**Kick-off: quadriceps training chair**

Physiotherapy clinics want an unpowered chair for rebuilding the thigh muscles after injury or surgery. The patient sits and straightens the knee against a known load. Each leg must be trainable alone, or both at different loads. We plan 600 chairs a year.

**Patient**
- Up to 120 kg, on the seat or sitting on the back when it lies flat for prone work.
- Leans back with up to 350 N, and pushes up on the armrests.
- Toes reach up to 600 mm below the knee joint and must clear the floor.

**Training**
- From a hanging shin to a straight knee.
- Capacity of at least 40 N m at each knee, in steps of 10 N m or less. Extra load may be an accessory.
- The therapist can shift the point of peak load by hand, in steps of 25° or less.
- The machine's pivot must line up with the knee over at least 80 mm of height.
- Shin contact adjustable from 280 to 480 mm below the knee, and easily moved aside for sitting down.

**Safety and place**
- At least 25 mm for fingers where moving arms pass the frame and armrests.
- An arm that is let go must be caught without hitting the frame.
- Indoors, wiped with disinfectant daily, no routine greasing.
- Stands free on a level floor within 1,300 x 1,200 mm, back up and arms at rest.
- Under 70 kg, so that two people can move it.

**Cost:** 650 euros ex works.

We have laser cutting, press brakes, tube bending, sawing, turning, milling, welding and powder coating. Regular suppliers cover castings, forgings, extrusions, plating, heat treatment, injection and rubber moulding, foam, upholstery, springs, woodwork and standard hardware.

The designer's answer:

**1. What the loads come to**

A 120 kg patient weighs 1,180 N. The severe case is that patient sitting on the far end of the flat back. At the knee, 40 N m from 10 kg needs a radius of at least 40 / 98.1 = 0.41 m.

**2. Iron plates on a swinging arm**

A weight stack for each leg needs guides, cables and pulleys, which work against both 650 euros and 70 kg. A spring gives a load that the therapist can't read off. I hang cast iron plates on a peg 465 mm from the pivot: 10 kg gives 98.1 x 0.465 = 45.6 N m. One plate of 1.96 kg adds 8.9 N m. Gravity makes the load peak when the weight arm is horizontal.

One lever shared between the legs would be cheaper, but couldn't load both differently. So there are two lever sets.

**3. Moving the peak without trusting friction**

The leg arm and the weight arm are separate, joined through an index disc. At a radius of 48 mm, 45.6 N m is 950 N. A friction clamp at 0.15 would need 6.3 kN, too much for a hand knob. An 8 mm sprung pin carries it at 950 / 50 = 19 MPa in shear. Four holes, 22.5° apart, set the weight arm 0 to 67.5° ahead of the leg arm. A fifth, at 90°, would be unsafe: a straight knee has the leg arm at roughly 100°, so the weight would stand at 190°, past its top, and push the knee on.

The disc sits on a 20 mm square of the shaft. The same cut disc serves both sides, turned over, before the stop dogs are welded to its inner face. The dogs are even about a corner of the square, so one jig serves both sides too.

**4. A pivot that follows the knee**

A larger patient's knee lies higher and further forward. A vertical post corrects only the height, so the post slides in a socket slanted 20°. Its 105 mm of travel gives 99 mm up and 36 mm forward, in 15 mm steps. Two knobs clamp it; the lower one's point also enters a hole.

Plates outside the post and the shin inside it twist the pivot sideways by about 47 N m (98 N x 138 mm + 181 N x 184 mm). The 25 mm shaft runs in two oil-filled bronze bushes about 72 mm apart: the inner one takes about 690 N, from that twist and half the 83 N difference of the two loads. On 25 x 20 mm that is 1.4 MPa. They need no greasing.

The leg arm runs 12 mm from its pivot bush, about half the 25 mm that a finger needs. A hard rubber ring on the shaft, as wide as the housing, fills that gap to within 4 mm of the housing. Outside the ring, the arm passes the post and its socket at 28 mm or more.

**5. Holding the shin, and letting the patient in**

A waisted foam roll rides on a sleeve along the 30 mm square leg arm. It locks every 20 mm from 252 to 532 mm below the pivot. The axle opens like a gate about an upright bolt once a ball-headed pin is lifted.

The shin lies behind the roll, so a straight knee needs the arm at roughly 100°, not 90°. Counted from where it hangs at rest, the arm swings freely from -5 to 115°. At each end a steel dog meets a hard rubber buffer under the pivot housing.

**6. Seat height against foot room**

The lowest pivot is 685 mm above the floor, which leaves 85 mm under 600 mm of leg. The seat crown is therefore at 700 mm.

Two 40 x 40 x 2 tubes carry the seat. With the whole patient at mid-span of one, 1,180 x 530 / 4 = 156 N m, or 44 MPa in S235.

**7. A frame that bolts together**

One large weldment is awkward to jig and coat. Two flat side frames in 40 x 40 x 2 tube are joined by two ties and the seat frame. Steel sleeves round the cross bolts stop the tube walls from being drawn in. The thin wall serves the mass limit.

**8. The back, upright and flat**

The back frame is a bent tube, 20 mm wide and 30 mm deep, hinged on 12 mm pins. A sprung pin holds it in six notches 15° apart. A 350 N lean at the pad's top puts 350 x 498 / 99 = 1.76 kN on that pin.

Flat, the hoop rests on padded blocks 82 mm behind the hinge. A patient on its far end bends each leg by 1,180 x 428 / 2 = 253 N m, about 190 MPa in S355. A 20 mm square tube would reach about 350 MPa, practically its yield.

Each hinge then takes 3.1 kN at 20 mm from the middle of its bracket: 62 N m, or about 470 MPa in the pin, which is tapped M8 at that end. That calls for quenched and tempered 42CrMo4.

**9. Making 600 a year**

- **Frame tubes:** sawn, drilled in jigs before or after welding, powder coated. Closed tubes need vents: the ties have theirs in the end plates, where the side frames cover them, and the armrests under the foam.
- **Plates and brackets:** laser cut. Bores that must align are reamed after welding.
- **Hoops:** bent on one radius each, so one tool serves each section.
- **Arms and posts:** welded, polished and chromed, as sleeves and hands rub them.
- **Shafts, nuts and pins:** turned. The lock pins are hardened and ground.
- **Weights:** sand cast with draft from mid-thickness and a rounded rim.
- **Pads:** routed plywood, moulded foam and stapled vinyl cloth, with a thin sheet over the staples for wiping.
- **Bought:** knobs, pivot bushes, caps, plugs, tee nuts, bolts, the gate's detent pin and the step.

**10. Putting it together**

1. Weld and coat the side frames, ties, seat frame and back.
2. Bolt the ties, seat frame and armrests between or onto the sides; add caps and plugs.
3. Upholster the pads.
4. Fit the back's lock pin, hinge the back frame, then screw on both pads.
5. Slide the posts into their sockets and fit the knobs.
6. Push the rubber ring onto each leg arm's shaft, then pass the shaft through its housing from inside. Add the disc for that side, bush, weight arm and end nut.
7. Slide on the rolls, then the screws that keep them on their arms.
8. Load the plates; try every hole, notch and stop.

**11. Check against the brief**

| Target | Verdict |
|---|---|
| 600 a year | Met in the choice of processes; no piece needs a high-volume line |
| 120 kg on the seat | Bearers at 44 MPa; whole seat to be tested |
| 120 kg on the flat back | Hoop at 190 MPa. The cross bars rely on the plywood pad to spread the load; they, the brackets and tipping are to be tested |
| 350 N lean | Lock pin at 22 MPa in shear; back to be tested |
| Push on armrests | To be tested |
| Toes clear at 600 mm | Met, 85 mm left at the lowest pivot |
| Hanging shin to straight knee | Free to 115°; to be tested on patients |
| Each leg separate | Met, each has its own levers and weight peg |
| 40 N m, steps of 10 | Met: five plates give 44.7 N m in steps of 8.9. The empty arms add a load of their own, still to be worked out and marked on the chair, so that the therapist knows the total. The chair carries four in all, so full load needs extra plates |
| Peak shifted in 25° steps | Met, 22.5° |
| Pivot over 80 mm | Met, 99 mm |
| Shin contact 280 to 480 mm | Met, 252 to 532 mm |
| Shin contact moves aside | Met, by the gate, which opens up to 164° |
| 25 mm for fingers | Beside the frame 26 mm at the axle's tail, with all centred. Side play of 0.5 mm each in socket and sleeve and 0.25 mm at the shaft can cut that to 24.75 mm, a miss: the axle's tail must be shortened, and the gap then measured. At the pivot bush a ring fills the 12 mm gap to the leg arm. Missed at the stop dogs, which close on their buffer. A fixed guard on each pivot housing must keep fingers out there; its size and its gap to the moving disc are to be worked out with the larger buffer |
| Released arm caught clear of the frame | Missed in one corner, see below |
| Disinfectant, no greasing | Wear and finish to be tested |
| 1,300 x 1,200 mm | Met with both arms hanging: 1,120 x 1,060 at the lowest pivot, about 1,165 long at the highest. Missed if a weight arm is left set 45° or more ahead, as it then stands out past 1,300 mm. Question to the buyer: may the therapist set it back to 0° after training? |
| Under 70 kg | Estimated 60 kg with four plates; to be weighed. The six extra plates for full load at both knees would make it 72 kg, so they must be lifted off before a move |
| 650 euros | Not costed; parts and labour are to be priced before release, with the step, guards and larger buffers |

Weak spots, and what must change:

- A dropped arm with 10 kg may run some 25° into its buffer. With the post high and the roll in its top three places, the roll's knob can then strike the front bearer. A larger buffer must stop the arm before that; its size, and the harder blow on dogs and index pin, are to be worked out and drop-tested.
- The forward stop catches a free arm; it doesn't guard against over-straightening. The four holes of the index disc therefore keep the weight arm 0 to 67.5° ahead, where the load still bends a straight knee.
- At 700 mm the seat is high, and shorter patients will want a step. A steady, non-slip one, bought in and rated for at least 120 kg, is packed with every chair, at extra cost. It must be taken away before training, as feet and arms swing through its place.

To the buyer: the model that follows doesn't yet have the larger buffers, the guards over the stop dogs, the shorter axle tails or the step. The chair can't be released until these are in place, and tried along with the vents, rings, discs and step.

design.py (build123d, millimetres) builds the pieces and their assembly, and ends with product, the parts list, where each made piece names the folder of its shop programs. Its other words: bodies: what moves as one, the first standing still; joins: how the copies of a body hold; joints: a tree, each at 0 in the pose drawn; after: joints that move first; holds_by: the pair that keeps a setting, or hand, or load; stops: copies that meet at the end of a range; springs: their two ends; order: each copy with the way it comes from, and how far; show: about six seconds of the product at work; seat: steadied by a rider; carries: the load of its use; yearly: how many are made in a year; spec: the ratings, loads, sizes and flows of such a product; tolerances: datums, sizes and fits that matter, by piece. Part 1 of 2:

FILE: design.py
"""Quadriceps training chair: a tube frame with seat, folding back and a weighted knee lever on each side."""
from math import atan2, cos, degrees, hypot, radians, sin, tan

from build123d import *


# Stock and fastenings
TUBE, SLEEVE, ARM, HOOP, CORNER = 40, 35, 30, 20, 3  # square tubes
PIPE, PEG = 22, 20  # round tubes
WALL = 2  # of the frame and lever tubes
SLACK = (SLEEVE - ARM) / 2 - WALL  # a star knob draws each sliding tube this far off centre, against the far wall
GRIP_D, HOSE_WALL = 28, 3.3  # foam hose, stretched over the round tube
SHEET, VENT, PLUG_HEAD = 3, 6, 2.5
BAR_T = 5  # flat bars and end plates
PLUG_L, SQUEEZE = 9, 0.5  # soft plugs and caps
M6, M8, M12, M6_PITCH, M8_PITCH = 6, 8, 12, 1, 1.25
M8_CLEAR, M8_PIVOT, WASHER = 9, 8.3, 1.6
BLIND = {M8: (13, 6.8, 17), M12: (18, 10.2, 23)}  # tapped depth, tap drill, drilled depth
SLIP = 0.3  # play of a turned spigot in a raw tube
CRUSH_D, CRUSH_WALL, CRUSH_HOLE = 12, 1.8, 12.5  # sleeves round the bolts that cross a frame tube
STUD_L, WELD_NUT_H, WELD_NUT_HOLE = 25, 6.5, 10.5  # DIN 6336 star knob in a DIN 929 nut
POINT_D, POINT_L, POINT_HOLE = 5.5, 4, 6  # a lock knob clamps too, and its ISO 4028 dog point enters a row of holes

# Side frames and ties
SIDE_X, BASE_L, CAP, CAP_L = 290, 1054, 46, 52
INNER_X, OUTER_X = SIDE_X - TUBE / 2, SIDE_X + TUBE / 2
BASE_Z, RAIL_Z, RAIL_END_Y = CAP / 2, 598, 290
BASE_TOP, LEG_H = BASE_Z + TUBE / 2, RAIL_Z - BASE_Z - TUBE
FRONT_Y, REAR_Y, RAKE = -280, 297, 16.5
REAR_L = LEG_H / cos(radians(RAKE))
LOW_TIE_Y, REAR_TIE_AT, TIE_X = -203, 203, INNER_X - BAR_T
END_PLATE_L, TIE_BOLTS = 98, (-36, 36)
STORE_Y, STORE_L, VENT_AT = -12, 160, 14

# Seat and armrests
SEAT_W, SEAT_L, SEAT_H, SEAT_Y = 560, 470, 81, -85
SEAT_R, SEAT_EDGE, SEAT_CROWN = 40, 34, 2000  # radii of corner, edge and top
BEARERS_Y = (FRONT_Y, 80)
RAIL_BOLT_Y, RAIL_STUD_Y, RAIL_STUD_L = 196, -180, 16  # hold the seat frame, with or without the armrests
SEAT_SCREWS = [(x, y - SEAT_Y) for y in BEARERS_Y for x in (-200, 200)]
BOARD, BOARD_EDGE, TEE_D, TEE_L = 15, 10, 10, 11
COVER, TURN_IN, STAPLES, FOAM_DRAFT = 1, 22, 76, 2  # a staple every 25
PANEL_T, PANEL_INSET = 1, 12  # a wipe-clean sheet hides board, staples and the cover's edge
ARMREST_FLAT, ARMREST_FLAT_TO = 5, 32  # each solid end plug lies on the rail with a milled flat
ARMREST_X, ARMREST_H, ARMREST_R = OUTER_X + ARMREST_FLAT, 235, 85
ARMREST_Y, ARMREST_LEAN = (-236, 22), (30, -7)  # front leg, rear leg
ARMREST_END, HOSE_FROM = -18, (31, 23)  # where plug and foam begin, above the bolts
ARMREST_FROM, ARMREST_SPIGOT = (38, 38), 20  # the tube is welded on under the foam
SPOT_D, SPOT_DEEP = 16, 2  # seat of the bolt's head

# Back, measured up from its hinge
HINGE_Y, HINGE_Z, LEAN = 190, 654, 3.5  # laid flat, the pad is level with the seat
HINGE_D, HINGE_HEAD, HINGE_FLATS, SPACER_L = 12, (20, 6), 17, 7
FOLD = (-1, 90 - LEAN)  # from just past the upright notch to flat
HOOP_X, HOOP_H, HOOP_TAIL = 247.5, 510, 25
HOOP_KNEE, HOOP_TAPER, HOOP_R = 183, 10, 70
HOOP_DEEP = 30  # bears a patient who sits on the flat back
HOOP_Z = (HOOP - HOOP_DEEP) / 2
HOOP_TOP_X = HOOP_X - (HOOP_H - HOOP_KNEE) * tan(radians(HOOP_TAPER))
HINGE_L = INNER_X - HOOP_X + HOOP / 2 + 0.5
PAD_FROM, PAD_GAP, BACK_FOAM, BACK_EDGE = -31, 1.5, 30, 20
BARS_Y, BACK_SCREWS_X = (70, 400), (-160, 160)
BACK_SCREWS = [(x, y) for y in BARS_Y for x in BACK_SCREWS_X]
BRACKET = [(-31, 6), (76, -118), (107, -91), (100, -83), (100, -36), (56, -36), (-3, 32)]  # (aft, up)
BRACKET_T, BRACKET_SLOT = 5, ((41, -50), (65, -80), 10)  # the slot's middle, end and width
STOP_W, STOP_T, STOP_FROM, STOP_PAD = 30, 25, -14, 3  # the flat back lies on two padded blocks
STOP_TO = HINGE_Z + HOOP / 2 - HOOP_DEEP - STOP_PAD - RAIL_Z

# Back lock: a sprung pin through the left seat rail and stop drops into a quadrant on the hoop
LOCK_Y, LOCK_D, LOCK_SLOT = 272, 10, (13, 10.3)
RECLINE_STEP, RECLINE_N, QUADRANT_RIM = 15, 6, 14
LOCK_R, LOCK_ANGLE = hypot(LOCK_Y - HINGE_Y, RAIL_Z - HINGE_Z), degrees(atan2(RAIL_Z - HINGE_Z, LOCK_Y - HINGE_Y)) + LEAN
QUADRANT_X = HOOP_X - HOOP / 2 - BRACKET_T
LOCK_NOSE, LOCK_FLOOR = BRACKET_T + 1.5, OUTER_X - WALL - QUADRANT_X
UPRIGHT_D, UPRIGHT_L, UPRIGHT_GAP = 10, 16, 0.8  # a pin on the quadrant meets the front of the stop as the back comes up
UPRIGHT_AT = (QUADRANT_X + BRACKET_T, LOCK_Y - (STOP_W + UPRIGHT_D) / 2 - UPRIGHT_GAP, RAIL_Z + 10)

# Slanted socket and post, measured down from the knee axis
KNEE_Y, KNEE_Z, SLANT = -425, 686, 20
SOCKET_TOP, SOCKET_END, POST_KNOBS = 72, 414, (105, 195)
POST_L, HEIGHTS = 315, range(0, 106, 15)  # the post bottoms with hand room left under the housing
COLLAR, COLLAR_H = 46, 20
COLLAR_LID, COLLAR_NOTCH = 2.5, 13  # notched over the seat rail
LEG_GAP = FRONT_Y - TUBE / 2 - KNEE_Y
RAIL_L = RAIL_END_Y - KNEE_Y - (KNEE_Z - RAIL_Z) * tan(radians(SLANT)) - TUBE / 2 / cos(radians(SLANT))

# Knee pivot
HANG, ARM_L, ARM_TOP = 2.5, 605, 25
LEG_X, WEIGHT_X = 224, 375  # set apart so that all on the arms passes frame and armrest with 25 for fingers
HOUSING_D, HOUSING_L, HOUSING_X = 48, 87.5, 297.5
SHAFT_D, JOURNAL_L, FIT, END_PLAY = 25, 93, 0.05, 0.3
BUSH_D, BUSH_L, FLANGE_D, FLANGE_T = 30, 20, 35, 2.5  # sintered flanged bush
SHOULDER_D, SHOULDER_L = 29, HOUSING_X - JOURNAL_L / 2 - LEG_X - ARM / 2
DISC_D, DISC_T, DISC_X = 118, 8, HOUSING_X + JOURNAL_L / 2
INDEX_N, INDEX_STEP, INDEX_R, INDEX_HOLE, INDEX_SINK = 4, 22.5, 48, 8.3, 10
INDEX_PLACES = [Rot(0, 0, INDEX_STEP * k - 90) * Pos(INDEX_R, 0) for k in range(INDEX_N)]  # where the load still bends a straight knee
ARM_BUSH_FLANGE = WEIGHT_X - ARM / 2 - END_PLAY - DISC_X - DISC_T
ARM_BUSH_L = ARM_BUSH_FLANGE + ARM + 2 * END_PLAY  # the end nut clamps the disc through this bush
STUB_D, ARM_HOLE, LEAD_IN = 18, 22, 0.4
SQUARE, SQUARE_R, SQUARE_PLAY = 20, 2.5, 0.06  # keys the disc to the shaft
THREAD_L, RELIEF_D, RELIEF_W = 19, 9.5, 3
SQUARE_FROM = SHOULDER_L + JOURNAL_L
SQUARE_TO, STUB_TO = SQUARE_FROM + DISC_T - 0.5, SQUARE_FROM + DISC_T + ARM_BUSH_L - 4
NUT_D, NUT_L, NUT_FLATS, NUT_FLATS_L = 27, 29, 24, 10  # spanner flats

# Knee stops: two dogs on the disc meet the ends of a hard rubber buffer, dovetailed on a lug under the housing
SWING = (-5, 115)  # from just behind plumb to beyond a straight knee; a dropped lever runs some 24 degrees into the buffer
DOG, DOG_L, DOG_R, DOGS_AT = 16, 30, 33, 45  # even about a corner of the square, so one jig suits both sides
DOVETAIL_ROOT, DOVETAIL_H, DOVETAIL_ANGLE, BEAD = 14, 15, 30, 4
BUFFER_R, BUFFER_W, BUFFER_X, BUFFER_ENDS = 46, 25, DISC_X - 18, (-70, 55)  # the longer end takes the drop
DOG_FACES = [end + swing for end, swing in zip(BUFFER_ENDS, SWING)]

# Index pin, measured outward from the inner face of the disc
PIN_D, PIN_NOSE, PIN_GUIDE = 8, 9.5, 12
PIN_PULL, PIN_THREAD = 10, 9
BODY_D, BODY_FROM, BODY_TO = 17, 9.5, 52
BODY_FLOOR, BODY_HOLE = 48, 7
SPRING_D, SPRING_WIRE, SPRING_COILS, SPRING_FREE, SPRING_L = 11, 1, 6, 32, 23.5

# Sleeves, shin roll and plates
SLEEVE_L, GRIP_AT, ROLL_AT, PEG_AT = 50, 255, 332, 465  # below the knee axis
ROLL_PLACES, STOP_SCREWS = range(ROLL_AT - 80, ROLL_AT + 201, 20), (220, 565)  # behind the leg arm
TAPPING_D, TAPPING_HEAD, TAPPING_PILOT = 4.8, 9.1, 3.8  # the heads keep the sleeve on its arm
GRIP_L, AXLE_L, AXLE_TAIL, AXLE_CAP = 156, 204, 14.5, 28
CLEVIS_T, CLEVIS_GAP, CLEVIS_REACH, CLEVIS_HOLE_X, CLEVIS_R = 4, 22.6, 40, 14, 11
CLEVIS_X = LEG_X - 11  # set inward, so that the axle's tail leaves finger room to the frame too
GATE_SLEEVE_D, GATE_SLEEVE_WALL, GATE_SLEEVE_HOLE = 10, 0.9, 10.3  # the axle's pivot, clamped between the clevis plates
AXLE_X = CLEVIS_X + CLEVIS_HOLE_X + AXLE_TAIL
AXLE_HOLES = [(AXLE_TAIL, GATE_SLEEVE_HOLE), (AXLE_TAIL + 2 * CLEVIS_HOLE_X, M8_PIVOT)]
BALL_D = 30
GATE_SWING = (0, 164)
GATE_STOP_W = 12  # the shut axle lies on it with the pin's holes in line
GATE_PIN_L, BALL_THREAD = 40, 12
DETENT_D, DETENT_OUT, DETENT_AT = 4, 1, 32.4  # sprung ball of the gate pin, under the clevis
ROLL_X, ROLL_L, ROLL_D, ROLL_WAIST = 114, 140, 78, 66
CORE_D, CORE_WALL = 27, 2
LUG_X, LUG_W, LUG_FOOT, LUG_SLOT_AT, LUG_SLOT = ROLL_L / 2 + 2, 32, (44, 16), 34, 5
STRAP_W, STRAP_T, STRAP_R, STRAP_DROP = 32, 1.5, LUG_X - 1, 32
LOOP_R, LAP, SEAM_ARC, TAIL_ARC, TAPE_T = 2.75, 1.7, 30, 63, 1
CLOSURE = STRAP_T + 2 * TAPE_T
STRAP_RUN = [(2, -SEAM_ARC, STRAP_R - LAP), (STRAP_DROP - 17.8, -13, 10), (15.3, 193, LOOP_R),  # (straight, turn, radius)
             (STRAP_DROP, 90, STRAP_R), (2, 90, STRAP_R), (STRAP_DROP, -180, LOOP_R),
             (STRAP_DROP - 2 * LOOP_R + CLOSURE, -90, STRAP_R + 2 * LOOP_R), (2, -TAIL_ARC, STRAP_R + CLOSURE)]
PLATE_D, PLATE_T, PLATE_BORE = 146, 18, 30
WEIGHT_PEG_L, PLATES_X, KEEPER_X = 124, (-406, 422), 480
KEEPER_D, KEEPER_W, KEEPER_BORE = 40, 20, 20.5  # a clamp collar, wider than the plates' bore
KEEPER_STUD, KEEPER_KNOB_AT = 15, 4  # its knob stands off the middle, clear of the plates
PEG_NUT_X, PEG_NUT_L, PEG_NUT_SPIGOT = WEIGHT_X - ARM / 2 + WALL, 40, 6
PEG_X = PEG_NUT_X + PEG_NUT_L

# Holes across the square tubes: (place along the tube, diameter in the near wall, diameter in the far wall)
BASE_HOLES = [(LOW_TIE_Y + y, CRUSH_HOLE, M8_CLEAR) for y in TIE_BOLTS]
FRONT_HOLES = [(z, VENT, 0) for z in (VENT_AT, LEG_H - VENT_AT)]
REAR_HOLES = [(z, VENT, 0) for z in (VENT_AT, REAR_L - VENT_AT)] + [(REAR_TIE_AT + z, CRUSH_HOLE, M8_CLEAR) for z in TIE_BOLTS]
RAIL_BOLTS_Y = (*ARMREST_Y, RAIL_BOLT_Y)
RAIL_HOLES = [(RAIL_END_Y - y, CRUSH_HOLE, M8_CLEAR) for y in RAIL_BOLTS_Y]
LOCK_HOLES = [(RAIL_END_Y - LOCK_Y, PIN_GUIDE + 1, BODY_HOLE)]
BEARER_HOLES = [(x, CRUSH_HOLE, M8_CLEAR) for x, y in SEAT_SCREWS[:2]]
SOCKET_HOLES, SLEEVE_HOLES = [(-z, WELD_NUT_HOLE, 0) for z in POST_KNOBS], [(0, WELD_NUT_HOLE, 0)]
POST_HOLES = [(-POST_KNOBS[1] - z, POINT_HOLE, 0) for z in HEIGHTS]
LEG_HOLES = [(-z, POINT_HOLE, 0) for z in ROLL_PLACES] + [(-z, TAPPING_PILOT, 0) for z in STOP_SCREWS]
WEIGHT_HOLES = [(0, ARM_HOLE, ARM_HOLE), (-INDEX_R, BODY_D, BODY_D), (-PEG_AT, PEG - 2 * WALL, M8_PIVOT)]

# Flat bars: their ends (place, mitre) and their holes (place, diameter)
LOWER_X = HOOP_X - HOOP / 2
UPPER_X = HOOP_X - (BARS_Y[1] - HOOP_KNEE) * tan(radians(HOOP_TAPER)) - HOOP / 2 / cos(radians(HOOP_TAPER))
LOWER_BAR = [(-LOWER_X, 0), (LOWER_X, 0)], [(x, M8_CLEAR) for x in BACK_SCREWS_X]
UPPER_BAR = [(-UPPER_X, HOOP_TAPER), (UPPER_X, -HOOP_TAPER)], LOWER_BAR[1]
SIDE_BAR = [(FRONT_Y - TUBE / 2, 0), (RAIL_BOLT_Y + 15, -40)], [(y, M8_CLEAR) for y in RAIL_BOLTS_Y] + [(RAIL_STUD_Y, WELD_NUT_HOLE)]

FLOOR = Location()
SOCKET = Pos(0, KNEE_Y, KNEE_Z) * Rot(SLANT, 0, 0)
POST = SOCKET * Pos(0, SLACK)
LEVER = POST * Rot(HANG - SLANT, 0, 0)
BUFFER = LEVER * Rot(DOGS_AT - sum(DOG_FACES) / 2, 0, 0)
KEEPER = LEVER * Pos(0, 0, -PEG_AT) * Rot(-115, 0, 0)  # z points to its knob, behind the peg
SLIDE = LEVER * Pos(0, SLACK)
GRIP = SLIDE * Pos(0, -SLEEVE / 2, -GRIP_AT)
GATE = SLIDE * Pos(0, -CLEVIS_REACH, -ROLL_AT)
REAR = Pos(0, REAR_Y, BASE_TOP) * Rot(RAKE, 0, 0)
TIES = (Pos(0, LOW_TIE_Y, BASE_Z), REAR * Pos(0, 0, REAR_TIE_AT) * Rot(90, 0, 0))
SEAT = Pos(0, SEAT_Y, RAIL_Z + TUBE / 2 + PANEL_T)
HINGE = Pos(0, HINGE_Y, HINGE_Z)
LOCK = Pos(QUADRANT_X, LOCK_Y, RAIL_Z) * Rot(0, 90, 0)
BACK = HINGE * Rot(90 - LEAN, 0, 0)
PAD = BACK * Pos(0, 0, -HOOP / 2)
UP, DOWN, FORE, AFT, OUT, IN = (0, 0, 0), (180, 0, 0), (90, 0, 0), (-90, 0, 0), (0, 90, 90), (0, -90, -90)
RIGHT, LEFT = -1, 1  # the patient's sides, along x
ON, UNDER = (Align.CENTER, Align.CENTER, Align.MIN), (Align.CENTER, Align.CENTER, Align.MAX)


def both(frame, x, y=0, z=0, way=UP):
    """Mirrored places on the right and the left; way is where the piece's z points."""
    return [frame * Pos(s * x, y, z) * Rot(way[0], s * way[1], s * way[2]) for s in (RIGHT, LEFT)]


SLEEVES = both(SLIDE, LEG_X, 0, -ROLL_AT, DOWN) + both(SLIDE, WEIGHT_X, 0, -GRIP_AT, DOWN)
CLAMPS = [(p, SLEEVE, TUBE) for z in POST_KNOBS for p in both(SOCKET, SIDE_X, 0, -z, FORE)]  # (place, inner tube, outer tube)
CLAMPS += [(p * Rot(*FORE), ARM, SLEEVE) for p in SLEEVES]


def square_tube(size, start, end, holes=()):
    """Tube along z, drilled from its -y side."""
    with BuildPart() as tube:
        with BuildSketch(Plane.XY.offset(start)):
            RectangleRounded(size, size, CORNER)
            offset(amount=-WALL, mode=Mode.SUBTRACT)
        extrude(amount=end - start)
        for z, near, far in holes:
            with Locations(Pos(0, -size / 2, z) * Rot(*FORE)):
                Hole(near / 2, size / 2)
                if far:
                    Hole(far / 2, size)
    return tube.part


def round_tube(d, length, wall=WALL):
    with BuildPart() as tube:
        Cylinder(d / 2, length, align=ON)
        Hole(d / 2 - wall)
    return tube.part


def stepped(steps, start=0, bore=0, ends=(0.5, 0.5), root=0):
    """Turned piece along z: steps are (diameter, up to z), ends the chamfers below and above, root the radius at shoulders."""
    with BuildPart() as piece:
        for d, z in steps:
            with Locations((0, 0, start)):
                Cylinder(d / 2, z - start, align=ON)
            start = z
        if root:
            fillet([wire.edge() for face in piece.faces() for wire in face.inner_wires()], root)
        for end, size in zip((0, -1), ends):
            chamfer(piece.faces().sort_by(Axis.Z)[end].edges(), size)
        if bore:
            with Locations((0, 0, start)):
                Hole(bore / 2)
    return piece.part


def tapped(blank, d):
    """A blind thread, upward from z = 0."""
    thread, core, drilled = BLIND[d]
    with BuildPart() as piece:
        add(blank)
        Cylinder(d / 2, thread, align=ON, mode=Mode.SUBTRACT)
        Cylinder(core / 2, drilled, align=ON, mode=Mode.SUBTRACT)
    return piece.part


def with_flats(blank, across, start):
    """Two spanner flats, from z = start to the top."""
    with BuildPart() as piece:
        add(blank)
        with Locations((0, 0, start)), GridLocations(2 * across, 0, 2, 1):
            Box(across, across, across, align=ON, mode=Mode.SUBTRACT)
    return piece.part


def block(*sizes):
    with BuildPart() as piece:
        Box(*sizes)
    return piece.part


def flat_bar(ends, holes):
    with BuildPart() as bar:
        with BuildSketch():
            near, far = ([(x + y * tan(radians(mitre)), y) for x, mitre in ends] for y in (-TUBE / 2, TUBE / 2))
            Polygon(*near, *reversed(far), align=None)
        extrude(amount=BAR_T)
        for x, d in holes:
            with Locations((x, 0)):
                Hole(d / 2)
    return bar.part


# ---- Frame

def make_base_rail():
    return square_tube(TUBE, -BASE_L / 2, BASE_L / 2, BASE_HOLES)


def make_front_leg():
    return square_tube(TUBE, 0, LEG_H, FRONT_HOLES)


def rear_leg(side):
    with BuildPart() as leg:
        add(square_tube(TUBE, -TUBE, REAR_L + TUBE, REAR_HOLES), rotation=(0, 0, -side * 90))
        split(bisect_by=Plane(Rot(-RAKE, 0, 0)))
        split(bisect_by=Plane(Pos(0, 0, REAR_L) * Rot(-RAKE, 0, 0)), keep=Keep.BOTTOM)
    return leg.part


def make_right_rear_leg():
    return rear_leg(RIGHT)


def make_left_rear_leg():
    return rear_leg(LEFT)


def seat_rail(side, holes):
    with BuildPart() as rail:
        add(square_tube(TUBE, 0, RAIL_L + TUBE, holes), rotation=(0, 0, -side * 90))
        split(bisect_by=Plane(Pos(0, 0, RAIL_L) * Rot(SLANT, 0, 0)), keep=Keep.BOTTOM)
    return rail.part


def make_right_seat_rail():
    return seat_rail(RIGHT, RAIL_HOLES)


def make_left_seat_rail():
    return seat_rail(LEFT, RAIL_HOLES + LOCK_HOLES)


def make_crush_sleeve():
    return round_tube(CRUSH_D, TUBE - WALL, CRUSH_WALL)


def make_socket():
    with BuildPart() as socket:
        add(square_tube(TUBE, -SOCKET_END, -SOCKET_TOP, SOCKET_HOLES))
        split(bisect_by=Plane(Rot(90 - SLANT, 0, 0)).offset(-LEG_GAP))
    return socket.part


def collar_body():
    with BuildPart() as body:
        with BuildSketch():
            RectangleRounded(COLLAR, COLLAR, 5)
        extrude(amount=COLLAR_H, taper=3)
        fillet(body.edges().group_by(Axis.Z)[-1], 2)
    return body.part


def make_collar():
    with BuildPart() as collar:
        add(collar_body())
        for size, height in ((TUBE - SQUEEZE, COLLAR_H - COLLAR_LID), (TUBE - 2 * WALL + 0.4, COLLAR_H)):
            with BuildSketch():
                RectangleRounded(size, size, CORNER)
            extrude(amount=height, mode=Mode.SUBTRACT)
        with Locations((0, COLLAR / 2)):  # notch over the seat rail
            Box(COLLAR, COLLAR - TUBE + 2 * CORNER, COLLAR_NOTCH, align=ON, mode=Mode.SUBTRACT)
    return collar.part


def make_cross_tube():
    return square_tube(TUBE, -TIE_X, TIE_X)

def make_end_plate():
    with BuildPart() as plate:
        with BuildSketch():
            RectangleRounded(END_PLATE_L, TUBE, 2)
        extrude(amount=BAR_T)
        Hole(VENT / 2)  # opens the tube for coating; the side frame then covers it
        with Locations([(x, 0) for x in TIE_BOLTS]):
            Hole(M8_CLEAR / 2)
    return plate.part


def make_bearer():
    return square_tube(TUBE, -TIE_X, TIE_X, BEARER_HOLES)


def make_side_bar():
    return flat_bar(*SIDE_BAR)


def make_storage_peg():
    return round_tube(PEG, STORE_L)


def armrest_corners(starts):
    """The armrest's line, whose legs begin so far above their bolts."""
    legs = [(Vector(0, y), Vector(0, 0, 1).rotate(Axis.X, lean)) for y, lean in zip(ARMREST_Y, ARMREST_LEAN)]
    feet = [bolt + way * start for (bolt, way), start in zip(legs, starts)]
    return [feet[0], *[bolt + way * (ARMREST_H / way.Z) for bolt, way in legs], feet[1]]


def armrest_tube(d, wall, starts):
    with BuildPart() as tube:
        with BuildLine():
            line = FilletPolyline(armrest_corners(starts), radius=ARMREST_R)
        with BuildSketch(Plane(line @ 0, z_dir=line % 0)):
            Circle(d / 2)
            Circle(d / 2 - wall, mode=Mode.SUBTRACT)
        sweep()
    return tube.part


def make_armrest():
    """Each leg has a vent just above its plug's spigot, under the foam."""
    vents = armrest_corners([start + ARMREST_SPIGOT + VENT for start in ARMREST_FROM])
    with BuildPart() as armrest:
        add(armrest_tube(PIPE, WALL, ARMREST_FROM))
        with Locations(*[Pos(PIPE / 2, 0) * Pos(vents[k]) * Rot(*OUT) for k in (0, -1)]):
            Hole(VENT / 2, PIPE / 2)
    return armrest.part


def armrest_plug_blank():
    return stepped([(PIPE, ARMREST_FROM[0]), (PIPE - 2 * WALL - SLIP, ARMREST_FROM[0] + ARMREST_SPIGOT)], ARMREST_END, ends=(1, 1))

def make_armrest_plug():
    with BuildPart() as plug:
        add(armrest_plug_blank())
        with BuildSketch(Plane.YZ), Locations((ARMREST_FLAT, ARMREST_FLAT_TO)):
            RectangleRounded(PIPE, 2 * TUBE, CORNER, align=(Align.MIN, Align.MAX))
        extrude(amount=PIPE, both=True, mode=Mode.SUBTRACT)
        with Locations(Pos(0, -PIPE / 2) * Rot(*FORE)):
            CounterBoreHole(M8_CLEAR / 2, SPOT_D / 2, SPOT_DEEP)
    return plug.part


def make_armrest_foam():
    return armrest_tube(GRIP_D, HOSE_WALL, HOSE_FROM)


# ---- Back frame

def hoop_corners(start):
    half = [(HOOP_X, start), (HOOP_X, HOOP_KNEE), (HOOP_TOP_X, HOOP_H)]
    return half + [(-x, y) for x, y in reversed(half)]


def make_back_hoop():
    with BuildPart() as hoop:
        with BuildLine(Plane.XY.offset(HOOP_Z)):
            FilletPolyline(hoop_corners(-HOOP_TAIL), radius=HOOP_R)
        with BuildSketch(Plane(Pos(HOOP_X, -HOOP_TAIL, HOOP_Z) * Rot(*AFT))):
            RectangleRounded(HOOP, HOOP_DEEP, CORNER)
            offset(amount=-WALL, mode=Mode.SUBTRACT)
        sweep()
        with Locations(Rot(*OUT)):
            Hole(HINGE_D / 2)
    return hoop.part


def make_lower_bar():
    return flat_bar(*LOWER_BAR)


def make_upper_bar():
    return flat_bar(*UPPER_BAR)


def make_quadrant():
    """Lapped on the inside of the hoop's left leg, behind the pad; x points aft."""
    rim, front = LOCK_R + QUADRANT_RIM, HOOP / 2 + PANEL_T
    with BuildPart() as quadrant:
        with BuildSketch() as outline:
            Circle(rim)
            split(bisect_by=Plane.YZ.offset(front))
            split(bisect_by=Plane.ZX.rotated((0, 0, LOCK_ANGLE)).offset(-QUADRANT_RIM))
            fillet(outline.vertices(), 5)
            with Locations((front, BARS_Y[0])):
                Rectangle(2 * BAR_T + 1, TUBE + 2 * BEAD, mode=Mode.SUBTRACT)
            with PolarLocations(LOCK_R, RECLINE_N, LOCK_ANGLE, RECLINE_N * RECLINE_STEP):
                SlotOverall(*LOCK_SLOT, mode=Mode.SUBTRACT)
        extrude(amount=BRACKET_T)
    return quadrant.part


def bracket_blank():
    with BuildPart() as blank:
        with BuildSketch() as outline:
            Polygon(*BRACKET, align=None)
            fillet(outline.vertices(), 5)
            SlotCenterPoint(*BRACKET_SLOT, mode=Mode.SUBTRACT)
            with Locations((LOCK_Y - HINGE_Y, RAIL_Z - HINGE_Z)):
                Circle(LOCK_HOLES[0][1] / 2, mode=Mode.SUBTRACT)
        extrude(amount=BRACKET_T / 2, both=True)
    return blank.part


def make_bracket():
    with BuildPart() as bracket:
        add(bracket_blank())
        Hole(HINGE_D / 2)
    return bracket.part


def make_hinge_pin(stock=0):
    head_d, head_h = HINGE_HEAD
    pin = stepped([(HINGE_D - 2 * FIT + stock, HINGE_L), (head_d, HINGE_L + head_h)], root=0.5)
    return with_flats(tapped(pin, M8), HINGE_FLATS, HINGE_L)


def make_back_stop():
    """The left one also guides the back pin."""
    with BuildPart() as stop:
        with Locations((0, 0, STOP_FROM)):
            Box(STOP_T, STOP_W, STOP_TO - STOP_FROM, align=ON)
        with Locations(Rot(*OUT)):
            Hole(PIN_GUIDE / 2)
    return stop.part


def make_stop_pad():
    return block(STOP_T, STOP_W, STOP_PAD)


def plunger(d, nose, floor, knob, stock):
    """Nose, guide, and a stem that passes through its spring and the floor behind it; stock is left for grinding."""
    return stepped([(d + stock, nose), (PIN_GUIDE - FIT + stock, floor - SPRING_L), (PIN_D, floor - PIN_PULL), (M6, knob + PIN_THREAD)],
                   ends=(1, 0.8), root=0.5)


def make_back_pin(stock=0):
    return plunger(LOCK_D, LOCK_NOSE, LOCK_FLOOR, LOCK_FLOOR + WALL, stock)


# ---- Upholstery

def seat_plan(inset):
    with BuildSketch() as plan:
        RectangleRounded(SEAT_W - 2 * inset, SEAT_L - 2 * inset, SEAT_R - inset)
    return plan.sketch


def back_plan(inset):
    with BuildSketch() as plan:
        Polygon(*hoop_corners(PAD_FROM), align=None)
        fillet(plan.vertices(), HOOP_R)
        offset(amount=-HOOP / 2 - PAD_GAP - inset)
    return plan.sketch


def seat_cushion(inset):
    """The crowned shape above the seat board, so far under the outside of the cover."""
    with BuildPart() as cushion:
        extrude(Pos(0, 0, BOARD) * seat_plan(inset), SEAT_H, taper=FOAM_DRAFT)
        with Locations((0, 0, SEAT_H - SEAT_CROWN)):
            Sphere(SEAT_CROWN - inset, rotation=FORE, mode=Mode.INTERSECT)
        fillet(cushion.faces().filter_by(GeomType.SPHERE).edges(), SEAT_EDGE - inset)
    return cushion.part


def back_cushion(inset):
    with BuildPart() as cushion:
        extrude(Pos(0, 0, BOARD) * back_plan(inset), BACK_FOAM + COVER - inset, taper=FOAM_DRAFT)
        fillet(cushion.edges().group_by(Axis.Z)[-1], BACK_EDGE - inset)
    return cushion.part


def slab(plan, inset):
    with BuildPart() as base:
        extrude(Pos(0, 0, inset) * plan(inset), BOARD - inset)
        fillet(base.edges().group_by(Axis.Z)[0], BOARD_EDGE + COVER - inset)
    return base.part


def board(plan, screws):
    """Plywood with a rebate below, in which the cover's edge lies."""
    with BuildPart() as ply:
        add(slab(plan, COVER))
        extrude(plan(TURN_IN + COVER), COVER)
        with Locations(screws):
            Hole(TEE_D / 2)
    return ply.part


def cover(plan, cushion):
    with BuildPart() as cloth:
        add([slab(plan, 0), cushion(0)])
        add([slab(plan, COVER), cushion(COVER)], mode=Mode.SUBTRACT)
        extrude(plan(TURN_IN), COVER, mode=Mode.SUBTRACT)
    return cloth.part


def panel(plan, screws):
    with BuildPart() as sheet:
        extrude(plan(PANEL_INSET), -PANEL_T)
        with Locations(screws):
            Hole(M8_CLEAR / 2)
    return sheet.part


def staples(plan):
    """Places round the turned-in edge of a cover."""
    line = plan(TURN_IN - 5).wire()
    return [Plane(line @ (k / STAPLES), line % (k / STAPLES), (0, 0, 1)).location for k in range(STAPLES)]


def make_seat_board():
    return board(seat_plan, SEAT_SCREWS)


def make_seat_foam():
    return seat_cushion(COVER)


def make_seat_cover():
    return cover(seat_plan, seat_cushion)


def make_seat_panel():
    return panel(seat_plan, SEAT_SCREWS)


def make_back_panel():
    return panel(back_plan, BACK_SCREWS)


def make_back_board():
    return board(back_plan, BACK_SCREWS)


def make_back_foam():
    return back_cushion(COVER)


def make_back_cover():
    return cover(back_plan, back_cushion)


# ---- Knee pivot

def make_post():
    with BuildPart() as post:
        add(square_tube(SLEEVE, -POST_L, 0, POST_HOLES))
        Cylinder(HOUSING_D / 2, TUBE, rotation=OUT, mode=Mode.SUBTRACT)
    return post.part


def make_housing():
    return stepped([(HOUSING_D, 0)], -HOUSING_L, BUSH_D)


def make_shaft():
    """Its spigot crosses both walls of the leg arm; it is welded all round at the far one, and stitched above and below the shoulder."""
    with BuildPart() as shaft:
        add(stepped([(ARM_HOLE - 2 * FIT, 0), (SHOULDER_D, SHOULDER_L), (SHAFT_D - FIT, SQUARE_TO), (STUB_D - FIT, STUB_TO),
                     (RELIEF_D, STUB_TO + RELIEF_W), (M12, STUB_TO + THREAD_L)], -ARM, ends=(1, 1.2)))
        with BuildSketch(Plane.XY.offset(SQUARE_FROM)):
            Circle(SHAFT_D)
            Rectangle(SQUARE - SQUARE_PLAY, SQUARE - SQUARE_PLAY, mode=Mode.SUBTRACT)
        extrude(amount=DISC_T, mode=Mode.SUBTRACT)
    return shaft.part


def make_finger_ring():
    """Fills the gap between leg arm and housing, just clear of the pivot bush and hollow over the shaft's weld."""
    with BuildPart() as ring:
        add(stepped([(HOUSING_D, SHOULDER_L - 1)], bore=SHOULDER_D - SQUEEZE))
        Cylinder(SHOULDER_D / 2 + BEAD, BEAD, align=ON, mode=Mode.SUBTRACT)
    return ring.part


def make_leg_arm():
    with BuildPart() as arm:
        add(square_tube(ARM, ARM_TOP - ARM_L, ARM_TOP, LEG_HOLES))
        with Locations(Rot(*OUT)):
            Hole(ARM_HOLE / 2)
    return arm.part


def dovetail(squeeze=0):
    root, flare = (DOVETAIL_ROOT - squeeze) / 2, DOVETAIL_H * tan(radians(DOVETAIL_ANGLE))
    with BuildSketch() as section, Locations((0, -HOUSING_D / 2)):
        Polygon((root, 0), (-root, 0), (-root - flare, -DOVETAIL_H), (root + flare, -DOVETAIL_H), align=None)
    return section.sketch


def make_stop_lug():
    with BuildPart() as lug:
        extrude(dovetail(), DOG_L / 2, both=True)
    return lug.part


def make_stop_dog():
    """Welded on its two flanks only, clear of the housing and the index holes."""
    return block(DOG_L, DOG, DOG)


def make_arm_buffer():
    with BuildPart() as buffer:
        with BuildSketch(Plane.XZ.rotated((0, 0, BUFFER_ENDS[0] - 90))), Locations((HOUSING_D / 2, 0)):
            Rectangle(BUFFER_R - HOUSING_D / 2, BUFFER_W, align=(Align.MIN, Align.CENTER))
        revolve(axis=Axis.Z, revolution_arc=BUFFER_ENDS[1] - BUFFER_ENDS[0])
        fillet(buffer.edges().filter_by(Axis.Z), 1.5)
        extrude(dovetail(SQUEEZE), BUFFER_W, both=True, mode=Mode.SUBTRACT)
        Box(DOVETAIL_ROOT + 2 * BEAD, HOUSING_D + BEAD, BUFFER_W, mode=Mode.SUBTRACT)  # room for the lug's welds
    return buffer.part


def make_index_disc():
    """Alike on both faces, so that it is turned over for the other side."""
    with BuildPart() as disc:
        with BuildSketch():
            Circle(DISC_D / 2)
            RectangleRounded(SQUARE, SQUARE, SQUARE_R, mode=Mode.SUBTRACT)
        extrude(amount=DISC_T)
        with Locations(*[place * face for place in INDEX_PLACES for face in (Pos(0, 0, DISC_T), Rot(*DOWN))]):
            CounterSinkHole(INDEX_HOLE / 2, INDEX_SINK / 2, counter_sink_angle=90)
    return disc.part


def make_arm_bush():
    with BuildPart() as bush:
        add(stepped([(SHOULDER_D, ARM_BUSH_FLANGE), (ARM_HOLE - 2 * FIT, ARM_BUSH_L)]))
        with Locations(Rot(*DOWN)):
            CounterSinkHole(STUB_D / 2, STUB_D / 2 + LEAD_IN, counter_sink_angle=90)
    return bush.part


def make_end_nut():
    return with_flats(tapped(stepped([(NUT_D, NUT_L)], ends=(1, 1)), M12), NUT_FLATS, NUT_L - NUT_FLATS_L)


def make_weight_arm():
    return square_tube(ARM, ARM_TOP - ARM_L, ARM_TOP, WEIGHT_HOLES)


def make_pin_body():
    with BuildPart() as body:
        add(stepped([(BODY_D - FIT, BODY_TO)], BODY_FROM, BODY_HOLE))
        Cylinder(PIN_GUIDE / 2, BODY_FLOOR, align=ON, mode=Mode.SUBTRACT)
        chamfer(body.faces().sort_by(Axis.Z)[0].inner_wires().edges(), LEAD_IN)
    return body.part


def make_index_pin(stock=0):
    return plunger(PIN_D, PIN_NOSE, BODY_FLOOR, BODY_TO, stock)


def make_pin_spring():
    return round_tube(SPRING_D, SPRING_L, SPRING_WIRE)


# ---- What the arms carry

def make_sleeve():
    return square_tube(SLEEVE, -SLEEVE_L / 2, SLEEVE_L / 2, SLEEVE_HOLES)


def make_grip_tube():
    return round_tube(PIPE, GRIP_L)


def make_grip_foam():
    return round_tube(GRIP_D, GRIP_L - 5, HOSE_WALL)


def make_clevis_plate():
    with BuildPart() as plate:
        with BuildSketch() as outline:
            with Locations((0, -CLEVIS_R)):
                Rectangle(2 * (CLEVIS_HOLE_X + CLEVIS_R), CLEVIS_R + CLEVIS_REACH - SLEEVE / 2, align=(Align.CENTER, Align.MIN))
            for side, radius in ((0, CLEVIS_R), (-1, 2)):
                fillet(outline.vertices().group_by(Axis.Y)[side], radius)
        extrude(amount=CLEVIS_T)
        with GridLocations(2 * CLEVIS_HOLE_X, 0, 2, 1):
            Hole(M8_PIVOT / 2)
    return plate.part


def make_gate_stop():
    return block(GATE_STOP_W, BAR_T, CLEVIS_GAP)


def make_gate_sleeve():
    return round_tube(GATE_SLEEVE_D, CLEVIS_GAP, GATE_SLEEVE_WALL)


def make_roll_axle():
    with BuildPart() as axle:
        add(round_tube(PIPE, AXLE_L))
        for z, d in AXLE_HOLES:
            with Locations(Pos(0, 0, z) * Rot(*FORE)):
                Hole(d / 2)
    return axle.part


def make_axle_cap():
    with BuildPart() as cap:
        Cylinder(AXLE_CAP / 2, SHEET, align=ON)
    return cap.part


def make_roll_core():
    return round_tube(CORE_D, ROLL_L, CORE_WALL)


def make_shin_roll():
    bore, rim, middle = CORE_D / 2, ROLL_D / 2, ROLL_L / 2
    with BuildPart() as roll:
        with BuildSketch(Plane.XZ) as section:
            with BuildLine():
                Polyline((rim, 3), (bore, 2), (bore, ROLL_L - 2), (rim, ROLL_L - 3))
                Spline((rim, 3), (rim - 0.5, 20), (ROLL_WAIST / 2, middle), (rim - 0.5, ROLL_L - 20), (rim, ROLL_L - 3), tangents=[(0, 1), (0, 1)])
            make_face()
            fillet(section.vertices().group_by(Axis.X)[-1], 10)
        revolve(axis=Axis.Z)
    return roll.part


def make_strap_lug():
    with BuildPart() as lug:
        with BuildSketch() as outline:
            with Locations((0, -LUG_SLOT_AT / 4)):
                Rectangle(LUG_W, LUG_W + LUG_SLOT_AT / 2)
            with Locations((0, -LUG_SLOT_AT)):
                Rectangle(*LUG_FOOT)
            fillet(outline.vertices().filter_by(lambda v: abs(v.Y + LUG_SLOT_AT - LUG_FOOT[1] / 2) < 1), 2.5)
            fillet(outline.vertices().group_by(Axis.Y)[0] + outline.vertices().group_by(Axis.Y)[-1], 6)
            Circle(CORE_D / 2 - CORE_WALL, mode=Mode.SUBTRACT)
            with Locations((0, -LUG_SLOT_AT)):
                RectangleRounded(STRAP_W + 2, LUG_SLOT, 1, mode=Mode.SUBTRACT)
        extrude(amount=SHEET / 2, both=True)
    return lug.part


def run_line(at, way, run):
    with BuildLine() as line:
        for straight, turn, radius in run:
            bend = JernArc(Line(at, at + way * straight) @ 1, way, radius, turn)
            at, way = bend @ 1, bend % 1
    return line.wire()


def band(line, thickness):
    with BuildPart() as webbing:
        with BuildSketch(Plane(line @ 0, x_dir=(0, 0, 1), z_dir=line % 0)):
            Rectangle(STRAP_W, thickness)
        sweep(path=line)
    return webbing.part


def strap_line():
    """Box-stitched round one lug, under the calf, through the other lug and back onto its loop tape; z is the axis of the first wide bend."""
    line = run_line(Vector(), Vector(0, 1).rotate(Axis.Z, SEAM_ARC), STRAP_RUN)
    return Pos(-line.order_edges()[7].arc_center) * line


def make_strap():
    return band(strap_line(), STRAP_T)


def make_weight_peg():
    return round_tube(PEG, WEIGHT_PEG_L)


def keeper_blank():
    return stepped([(KEEPER_D, KEEPER_W / 2)], -KEEPER_W / 2, KEEPER_BORE, (1, 1))


def make_keeper_ring():
    with BuildPart() as ring:
        add(keeper_blank())
        with Locations(Pos(0, KEEPER_D / 2, KEEPER_KNOB_AT) * Rot(*AFT)):
            Hole(M6 / 2, KEEPER_D / 2)
    return ring.part

def make_peg_nut():
    """Its long spigot crosses the arm and is drawn against the far wall; the collar stays clear."""
    spigot = PEG - 2 * WALL - SLIP
    return tapped(stepped([(spigot, ARM - WALL + 0.5), (PEG, PEG_NUT_L), (spigot, PEG_NUT_L + PEG_NUT_SPIGOT)]), M8)


def make_weight_plate():
    with BuildPart() as plate:
        with BuildSketch(Plane.XZ) as section:
            with BuildLine():
                flat, face, mouth = (PLATE_D - PLATE_T) / 2, PLATE_T / 2, PLATE_BORE / 2 + 0.5
                Polyline((flat, face), (mouth, face), (PLATE_BORE / 2, 0), (mouth, -face), (flat, -face))
                ThreePointArc((flat, -face), (PLATE_D / 2, 0), (flat, face))
            make_face()
            fillet(section.vertices().group_by(Axis.X)[1], 3)
        revolve(axis=Axis.Z)
    return plate.part


# ---- Bought parts

def make_button_screw(d, length):
    """ISO 7380."""
    with BuildPart() as screw:
        with BuildSketch(Plane.XZ):
            with BuildLine():
                rim, top = (0.875 * d, 0.08 * d), (0.35 * d, 0.55 * d)
                Polyline(top, (0, top[1]), (0, -length), (d / 2, -length), (d / 2, 0), (rim[0], 0), rim)
                RadiusArc(top, rim, 0.8 * d)
            make_face()
        revolve(axis=Axis.Z)
        with BuildSketch(Plane.XY.offset(top[1])):
            RegularPolygon(0.31 * d, 6, major_radius=False)
        extrude(amount=-d / 3, mode=Mode.SUBTRACT)
    return screw.part


def hex_nut(flats, height):
    with BuildPart() as nut:
        with BuildSketch():
            RegularPolygon(flats / 2, 6, major_radius=False)
            Circle(M8 / 2, mode=Mode.SUBTRACT)
        extrude(amount=height)
    return nut.part


def make_dome_nut():
    with BuildPart() as nut:
        Cylinder(6.15, 16, align=ON)
        fillet(nut.edges().sort_by(Axis.Z)[-1], 6)
        add(hex_nut(13, 6.4))
        Cylinder(M8 / 2, 9.6, align=ON, mode=Mode.SUBTRACT)
    return nut.part


def make_lock_nut():
    with BuildPart() as nut:
        add(hex_nut(13, 6.8))
        add(stepped([(12, 9.2)], bore=M8, ends=(0.5, 1)))
    return nut.part


def make_washer():
    return round_tube(16, WASHER, 3.8)


def make_hinge_spacer():
    return round_tube(20, SPACER_L, 3.5)


def make_pivot_bush():
    return stepped([(BUSH_D + 0.05, 0), (FLANGE_D, FLANGE_T)], FLANGE_T - BUSH_L, SHAFT_D, (0.5,))


def make_weld_nut():
    with BuildPart() as nut:
        add(hex_nut(14, WELD_NUT_H))
        Cylinder(WELD_NUT_HOLE / 2 - 0.1, 0.9, align=UNDER)
        Hole(M8 / 2)
    return nut.part


def make_weld_stud(d, length):
    return stepped([(d, length)], ends=())


def make_tee_nut():
    return stepped([(TEE_D, 0), (22, 1.5)], -TEE_L, M8, ())


def make_staple():
    with BuildPart() as staple:
        Box(12.8, 0.9, 10, align=ON)
        with Locations((0, 0, 0.7)):
            Box(11.4, 1, 10, align=ON, mode=Mode.SUBTRACT)
    return staple.part

def star_grip(d):
    """DIN 6336, with seven lobes; the hub stands on z = 0."""
    with BuildPart() as grip:
        with BuildSketch(Plane.XY.offset(0.3 * d)) as star:
            Circle(d / 2)
            with PolarLocations(0.62 * d, 7):
                Circle(0.2 * d, mode=Mode.SUBTRACT)
            fillet(star.vertices(), d / 16)
        extrude(amount=0.325 * d)
        fillet(grip.edges().group_by(Axis.Z)[-1], d / 20)
        Cylinder(0.225 * d, 0.3 * d, align=ON)
    return grip.part


def make_star_knob(d, stud, length):
    with BuildPart() as knob:
        add(star_grip(d))
        Cylinder(stud / 2, length, align=UNDER)
    return knob.part


def make_lock_knob():
    with BuildPart() as knob:
        add(make_star_knob(40, M8, STUD_L))
        add(stepped([(POINT_D, 0)], -STUD_L - POINT_L))
    return knob.part


def make_pin_knob(d):
    with BuildPart() as knob:
        add(star_grip(d))
        Cylinder(M6 / 2, PIN_THREAD + 1, align=ON, mode=Mode.SUBTRACT)
    return knob.part


def make_stop_screw():
    """ISO 7049."""
    return stepped([(TAPPING_D, 0), (TAPPING_HEAD, 4)], -9.5, ends=(1.9, 1.5))


def make_gate_pin():
    with BuildPart() as pin:
        add(stepped([(M8, BALL_THREAD)], -GATE_PIN_L, ends=(1, 1)))
        with Locations(Pos(0, M8 / 2, -DETENT_AT) * Rot(*AFT)):
            Hole((DETENT_D + FIT) / 2, DETENT_D)
    return pin.part


def make_detent_ball():
    with BuildPart() as ball:
        Sphere(DETENT_D / 2)
    return ball.part


def make_loop_tape():
    radius = STRAP_R + (STRAP_T + TAPE_T) / 2
    return band(run_line(Vector(-radius, STRAP_DROP / 2), Vector(0, -1), [(STRAP_DROP / 2, 90, radius), (2, 90, radius)]), TAPE_T)


def make_hook_tape():
    radius = STRAP_R + (CLOSURE + TAPE_T) / 2
    return band(run_line(Vector(2, -radius), Vector(-1, 0), [(2, -TAIL_ARC, radius)]), TAPE_T)


def make_ball_knob():
    with BuildPart() as knob:
        with Locations((0, 0, BALL_D / 2 - 2)):
            Sphere(BALL_D / 2)
        split(bisect_by=Plane.XY)
        Cylinder(M8 / 2, BALL_THREAD + 2, align=ON, mode=Mode.SUBTRACT)
    return knob.part


def make_foot_cap():
    with BuildPart() as cap:
        with Locations((0, 0, (CAP - TUBE) / 2)):
            Box(CAP, CAP, CAP_L, align=UNDER)
        fillet(cap.edges().filter_by(Axis.Z) + cap.edges().group_by(Axis.Z)[-1], CORNER)
        with BuildSketch():
            RectangleRounded(TUBE - SQUEEZE, TUBE - SQUEEZE, CORNER)
        extrude(amount=-CAP_L, mode=Mode.SUBTRACT)
    return cap.part


def make_box_plug(w, h):
    with BuildPart() as plug:
        with BuildSketch():
            RectangleRounded(w, h, CORNER)
        extrude(amount=PLUG_HEAD)
        fillet(plug.edges().group_by(Axis.Z)[-1], 1)
        with BuildSketch():
            RectangleRounded(w - 2 * WALL + SQUEEZE, h - 2 * WALL + SQUEEZE, CORNER - WALL)
            Rectangle(w - 4 * WALL, h - 4 * WALL, mode=Mode.SUBTRACT)
        extrude(amount=-PLUG_L)
    return plug.part


def make_round_plug(d):
    with BuildPart() as plug:
        add(stepped([(d - 2 * WALL + SQUEEZE, 0), (d, PLUG_HEAD)], -PLUG_L, ends=(0.5,)))
        fillet(plug.edges().sort_by(Axis.Z)[-1], 2)
        Cylinder(d / 2 - 2 * WALL, PLUG_L, align=UNDER, mode=Mode.SUBTRACT)
    return plug.part


if __name__ == "__main__":
    def at(piece, *places):
        """Copies of a piece at each place of each list."""
        return [place * piece for row in places for place in row]

    across = Rot(*OUT)
    clevis_z = CLEVIS_GAP / 2 + CLEVIS_T
    tie_bolts = [tie * Pos(0, y) for tie in TIES for y in TIE_BOLTS]
    rail_bolts = [Pos(0, y, RAIL_Z) for y in RAIL_BOLTS_Y]
    armrest_legs = [bolt * Rot(lean, 0, 0) for bolt, lean in zip(rail_bolts, ARMREST_LEAN)]
    pad_screws = [SEAT * Pos(*p, -PANEL_T) for p in SEAT_SCREWS] + [PAD * Pos(*p, -PANEL_T) for p in BACK_SCREWS]
    knobs = [p * Pos(0, 0, inner / 2 - SLACK + STUD_L) for p, inner, outer in CLAMPS]
    dogs = [BUFFER * Rot(face, 0, 0) * Pos(0, y, -DOG_R) for face, y in zip(DOG_FACES, (-DOG / 2, DOG / 2))]
    bolt_x, pin_x = CLEVIS_X + CLEVIS_HOLE_X, CLEVIS_X - CLEVIS_HOLE_X
    strap_bend = Pos(STRAP_R - LUG_X - LOOP_R, -LUG_SLOT_AT - LUG_SLOT / 2 - 1.3 - STRAP_DROP)
    straps = [GATE * Pos(s * ROLL_X, 0) * Rot(90, 90 - s * 90, 0) * strap_bend for s in (RIGHT, LEFT)]
    assembly = Compound(children=[
        *at(make_base_rail(), both(FLOOR, SIDE_X, 0, BASE_Z, (-90, 0, -90))),  # Base rail
        *at(make_front_leg(), both(FLOOR, SIDE_X, FRONT_Y, BASE_TOP, (0, 0, -90))),  # Front leg
        REAR * Pos(-SIDE_X, 0) * make_right_rear_leg(),  # Right rear leg-1
        REAR * Pos(SIDE_X, 0) * make_left_rear_leg(),  # Left rear leg-1
        Pos(-SIDE_X, RAIL_END_Y, RAIL_Z) * Rot(*FORE) * make_right_seat_rail(),  # Right seat rail-1
        Pos(SIDE_X, RAIL_END_Y, RAIL_Z) * Rot(*FORE) * make_left_seat_rail(),  # Left seat rail-1
        *at(make_crush_sleeve(), *[both(p, INNER_X, way=OUT) for p in tie_bolts + rail_bolts], [p * Rot(*DOWN) for p in pad_screws[:4]]),  # Crush sleeve
        *at(make_socket(), both(SOCKET, SIDE_X)),  # Socket
        *at(make_collar(), both(SOCKET, SIDE_X, 0, COLLAR_LID - COLLAR_H - SOCKET_TOP)),  # Collar
        *at(make_storage_peg(), both(FLOOR, SIDE_X, STORE_Y, BASE_TOP)),  # Storage peg
        *at(make_bracket(), [p * across for p in both(HINGE, INNER_X - BRACKET_T / 2)]),  # Bracket
        *at(make_cross_tube(), [tie * across for tie in TIES]),  # Cross tube
        *at(make_end_plate(), *[both(tie, TIE_X, way=OUT) for tie in TIES]),  # End plate
        *at(make_button_screw(M8, 55), *[both(p, OUTER_X, way=OUT) for p in tie_bolts]),  # Tie bolt
        *at(make_washer(), *[both(p, TIE_X, way=IN) for p in tie_bolts]),  # Tie washer
        *at(make_dome_nut(), *[both(p, TIE_X - WASHER, way=IN) for p in tie_bolts]),  # Dome nut
        *at(make_bearer(), [Pos(0, y, RAIL_Z) * Rot(0, 90, -90) for y in BEARERS_Y]),  # Bearer
        *at(make_side_bar(), [Pos(x, 0, RAIL_Z) * across for x in (-INNER_X, TIE_X)]),  # Side bar
        *at(make_button_screw(M8, 55), both(FLOOR, OUTER_X, RAIL_BOLT_Y, RAIL_Z, OUT)),  # Rail bolt
        *at(make_weld_stud(M8, RAIL_STUD_L), both(FLOOR, INNER_X, RAIL_STUD_Y, RAIL_Z, IN)),  # Rail stud
        *at(make_lock_nut(), *[both(FLOOR, TIE_X, y, RAIL_Z, IN) for y in (RAIL_BOLT_Y, RAIL_STUD_Y)]),  # Rail nut
        *at(make_foot_cap(), both(FLOOR, SIDE_X, -BASE_L / 2, BASE_Z, FORE), both(FLOOR, SIDE_X, BASE_L / 2, BASE_Z, AFT)),  # Foot cap
        *at(make_box_plug(TUBE, TUBE), both(FLOOR, SIDE_X, RAIL_END_Y, RAIL_Z, AFT)),  # Rail plug
        *at(make_armrest(), both(FLOOR, ARMREST_X, 0, RAIL_Z)),  # Armrest
        *at(make_armrest_foam(), both(FLOOR, ARMREST_X, 0, RAIL_Z)),  # Armrest foam
        *at(make_armrest_plug(), *[both(leg, ARMREST_X, way=(0, 0, 90)) for leg in armrest_legs]),  # Armrest plug
        *at(make_button_screw(M8, 70), *[both(FLOOR, ARMREST_X + PIPE / 2 - SPOT_DEEP, y, RAIL_Z, OUT) for y in ARMREST_Y]),  # Armrest bolt
        *at(make_lock_nut(), *[both(FLOOR, TIE_X, y, RAIL_Z, IN) for y in ARMREST_Y]),  # Armrest nut
        SEAT * make_seat_board(),  # Seat board-1
        SEAT * make_seat_foam(),  # Seat foam-1
        SEAT * make_seat_cover(),  # Seat cover-1
        SEAT * make_seat_panel(),  # Seat panel-1
        *at(make_staple(), SEAT * staples(seat_plan), PAD * staples(back_plan)),  # Staple
        *at(make_tee_nut(), [p * Pos(0, 0, PANEL_T + BOARD) for p in pad_screws]),  # Tee nut
        *at(make_button_screw(M8, 55), [p * Pos(0, 0, -TUBE) * Rot(*DOWN) for p in pad_screws[:4]]),  # Seat screw
        *at(make_button_screw(M8, 20), [p * Pos(0, 0, -BAR_T) * Rot(*DOWN) for p in pad_screws[4:]]),  # Back screw
        BACK * make_back_hoop(),  # Back hoop-1
        PAD * Pos(0, BARS_Y[0], -PANEL_T - BAR_T) * make_lower_bar(),  # Lower bar-1
        PAD * Pos(0, BARS_Y[1], -PANEL_T - BAR_T) * make_upper_bar(),  # Upper bar-1
        BACK * Pos(QUADRANT_X, 0) * Rot(0, 90, 0) * make_quadrant(),  # Quadrant-1
        Pos(UPRIGHT_AT) * across * make_weld_stud(UPRIGHT_D, UPRIGHT_L),  # Upright stop-1
        *at(make_box_plug(HOOP, HOOP_DEEP), both(BACK, HOOP_X, -HOOP_TAIL, HOOP_Z, FORE)),  # Hoop plug
        PAD * make_back_board(),  # Back board-1
        PAD * make_back_foam(),  # Back foam-1
        PAD * make_back_cover(),  # Back cover-1
        PAD * make_back_panel(),  # Back panel-1
        *at(make_hinge_pin(), both(HINGE, INNER_X, way=IN)),  # Hinge pin
        *at(make_hinge_spacer(), both(HINGE, INNER_X - BRACKET_T, way=IN)),  # Hinge spacer
        *at(make_washer(), both(HINGE, INNER_X, way=OUT)),  # Hinge washer
        *at(make_button_screw(M8, 12), both(HINGE, INNER_X + WASHER, way=OUT)),  # Hinge bolt
        *at(make_back_stop(), both(FLOOR, INNER_X - BRACKET_T - STOP_T / 2, LOCK_Y, RAIL_Z)),  # Back stop
        *at(make_stop_pad(), both(FLOOR, INNER_X - BRACKET_T - STOP_T / 2, LOCK_Y, RAIL_Z + STOP_TO + STOP_PAD / 2)),  # Stop pad
        LOCK * make_back_pin(),  # Back pin-1
        LOCK * Pos(0, 0, LOCK_FLOOR + WALL) * make_pin_knob(40),  # Back knob-1
        *at(make_weld_nut(), [p * Pos(0, 0, outer / 2) for p, inner, outer in CLAMPS]),  # Weld nut
        *at(make_star_knob(40, M8, STUD_L), knobs[:2], knobs[6:]),  # Star knob
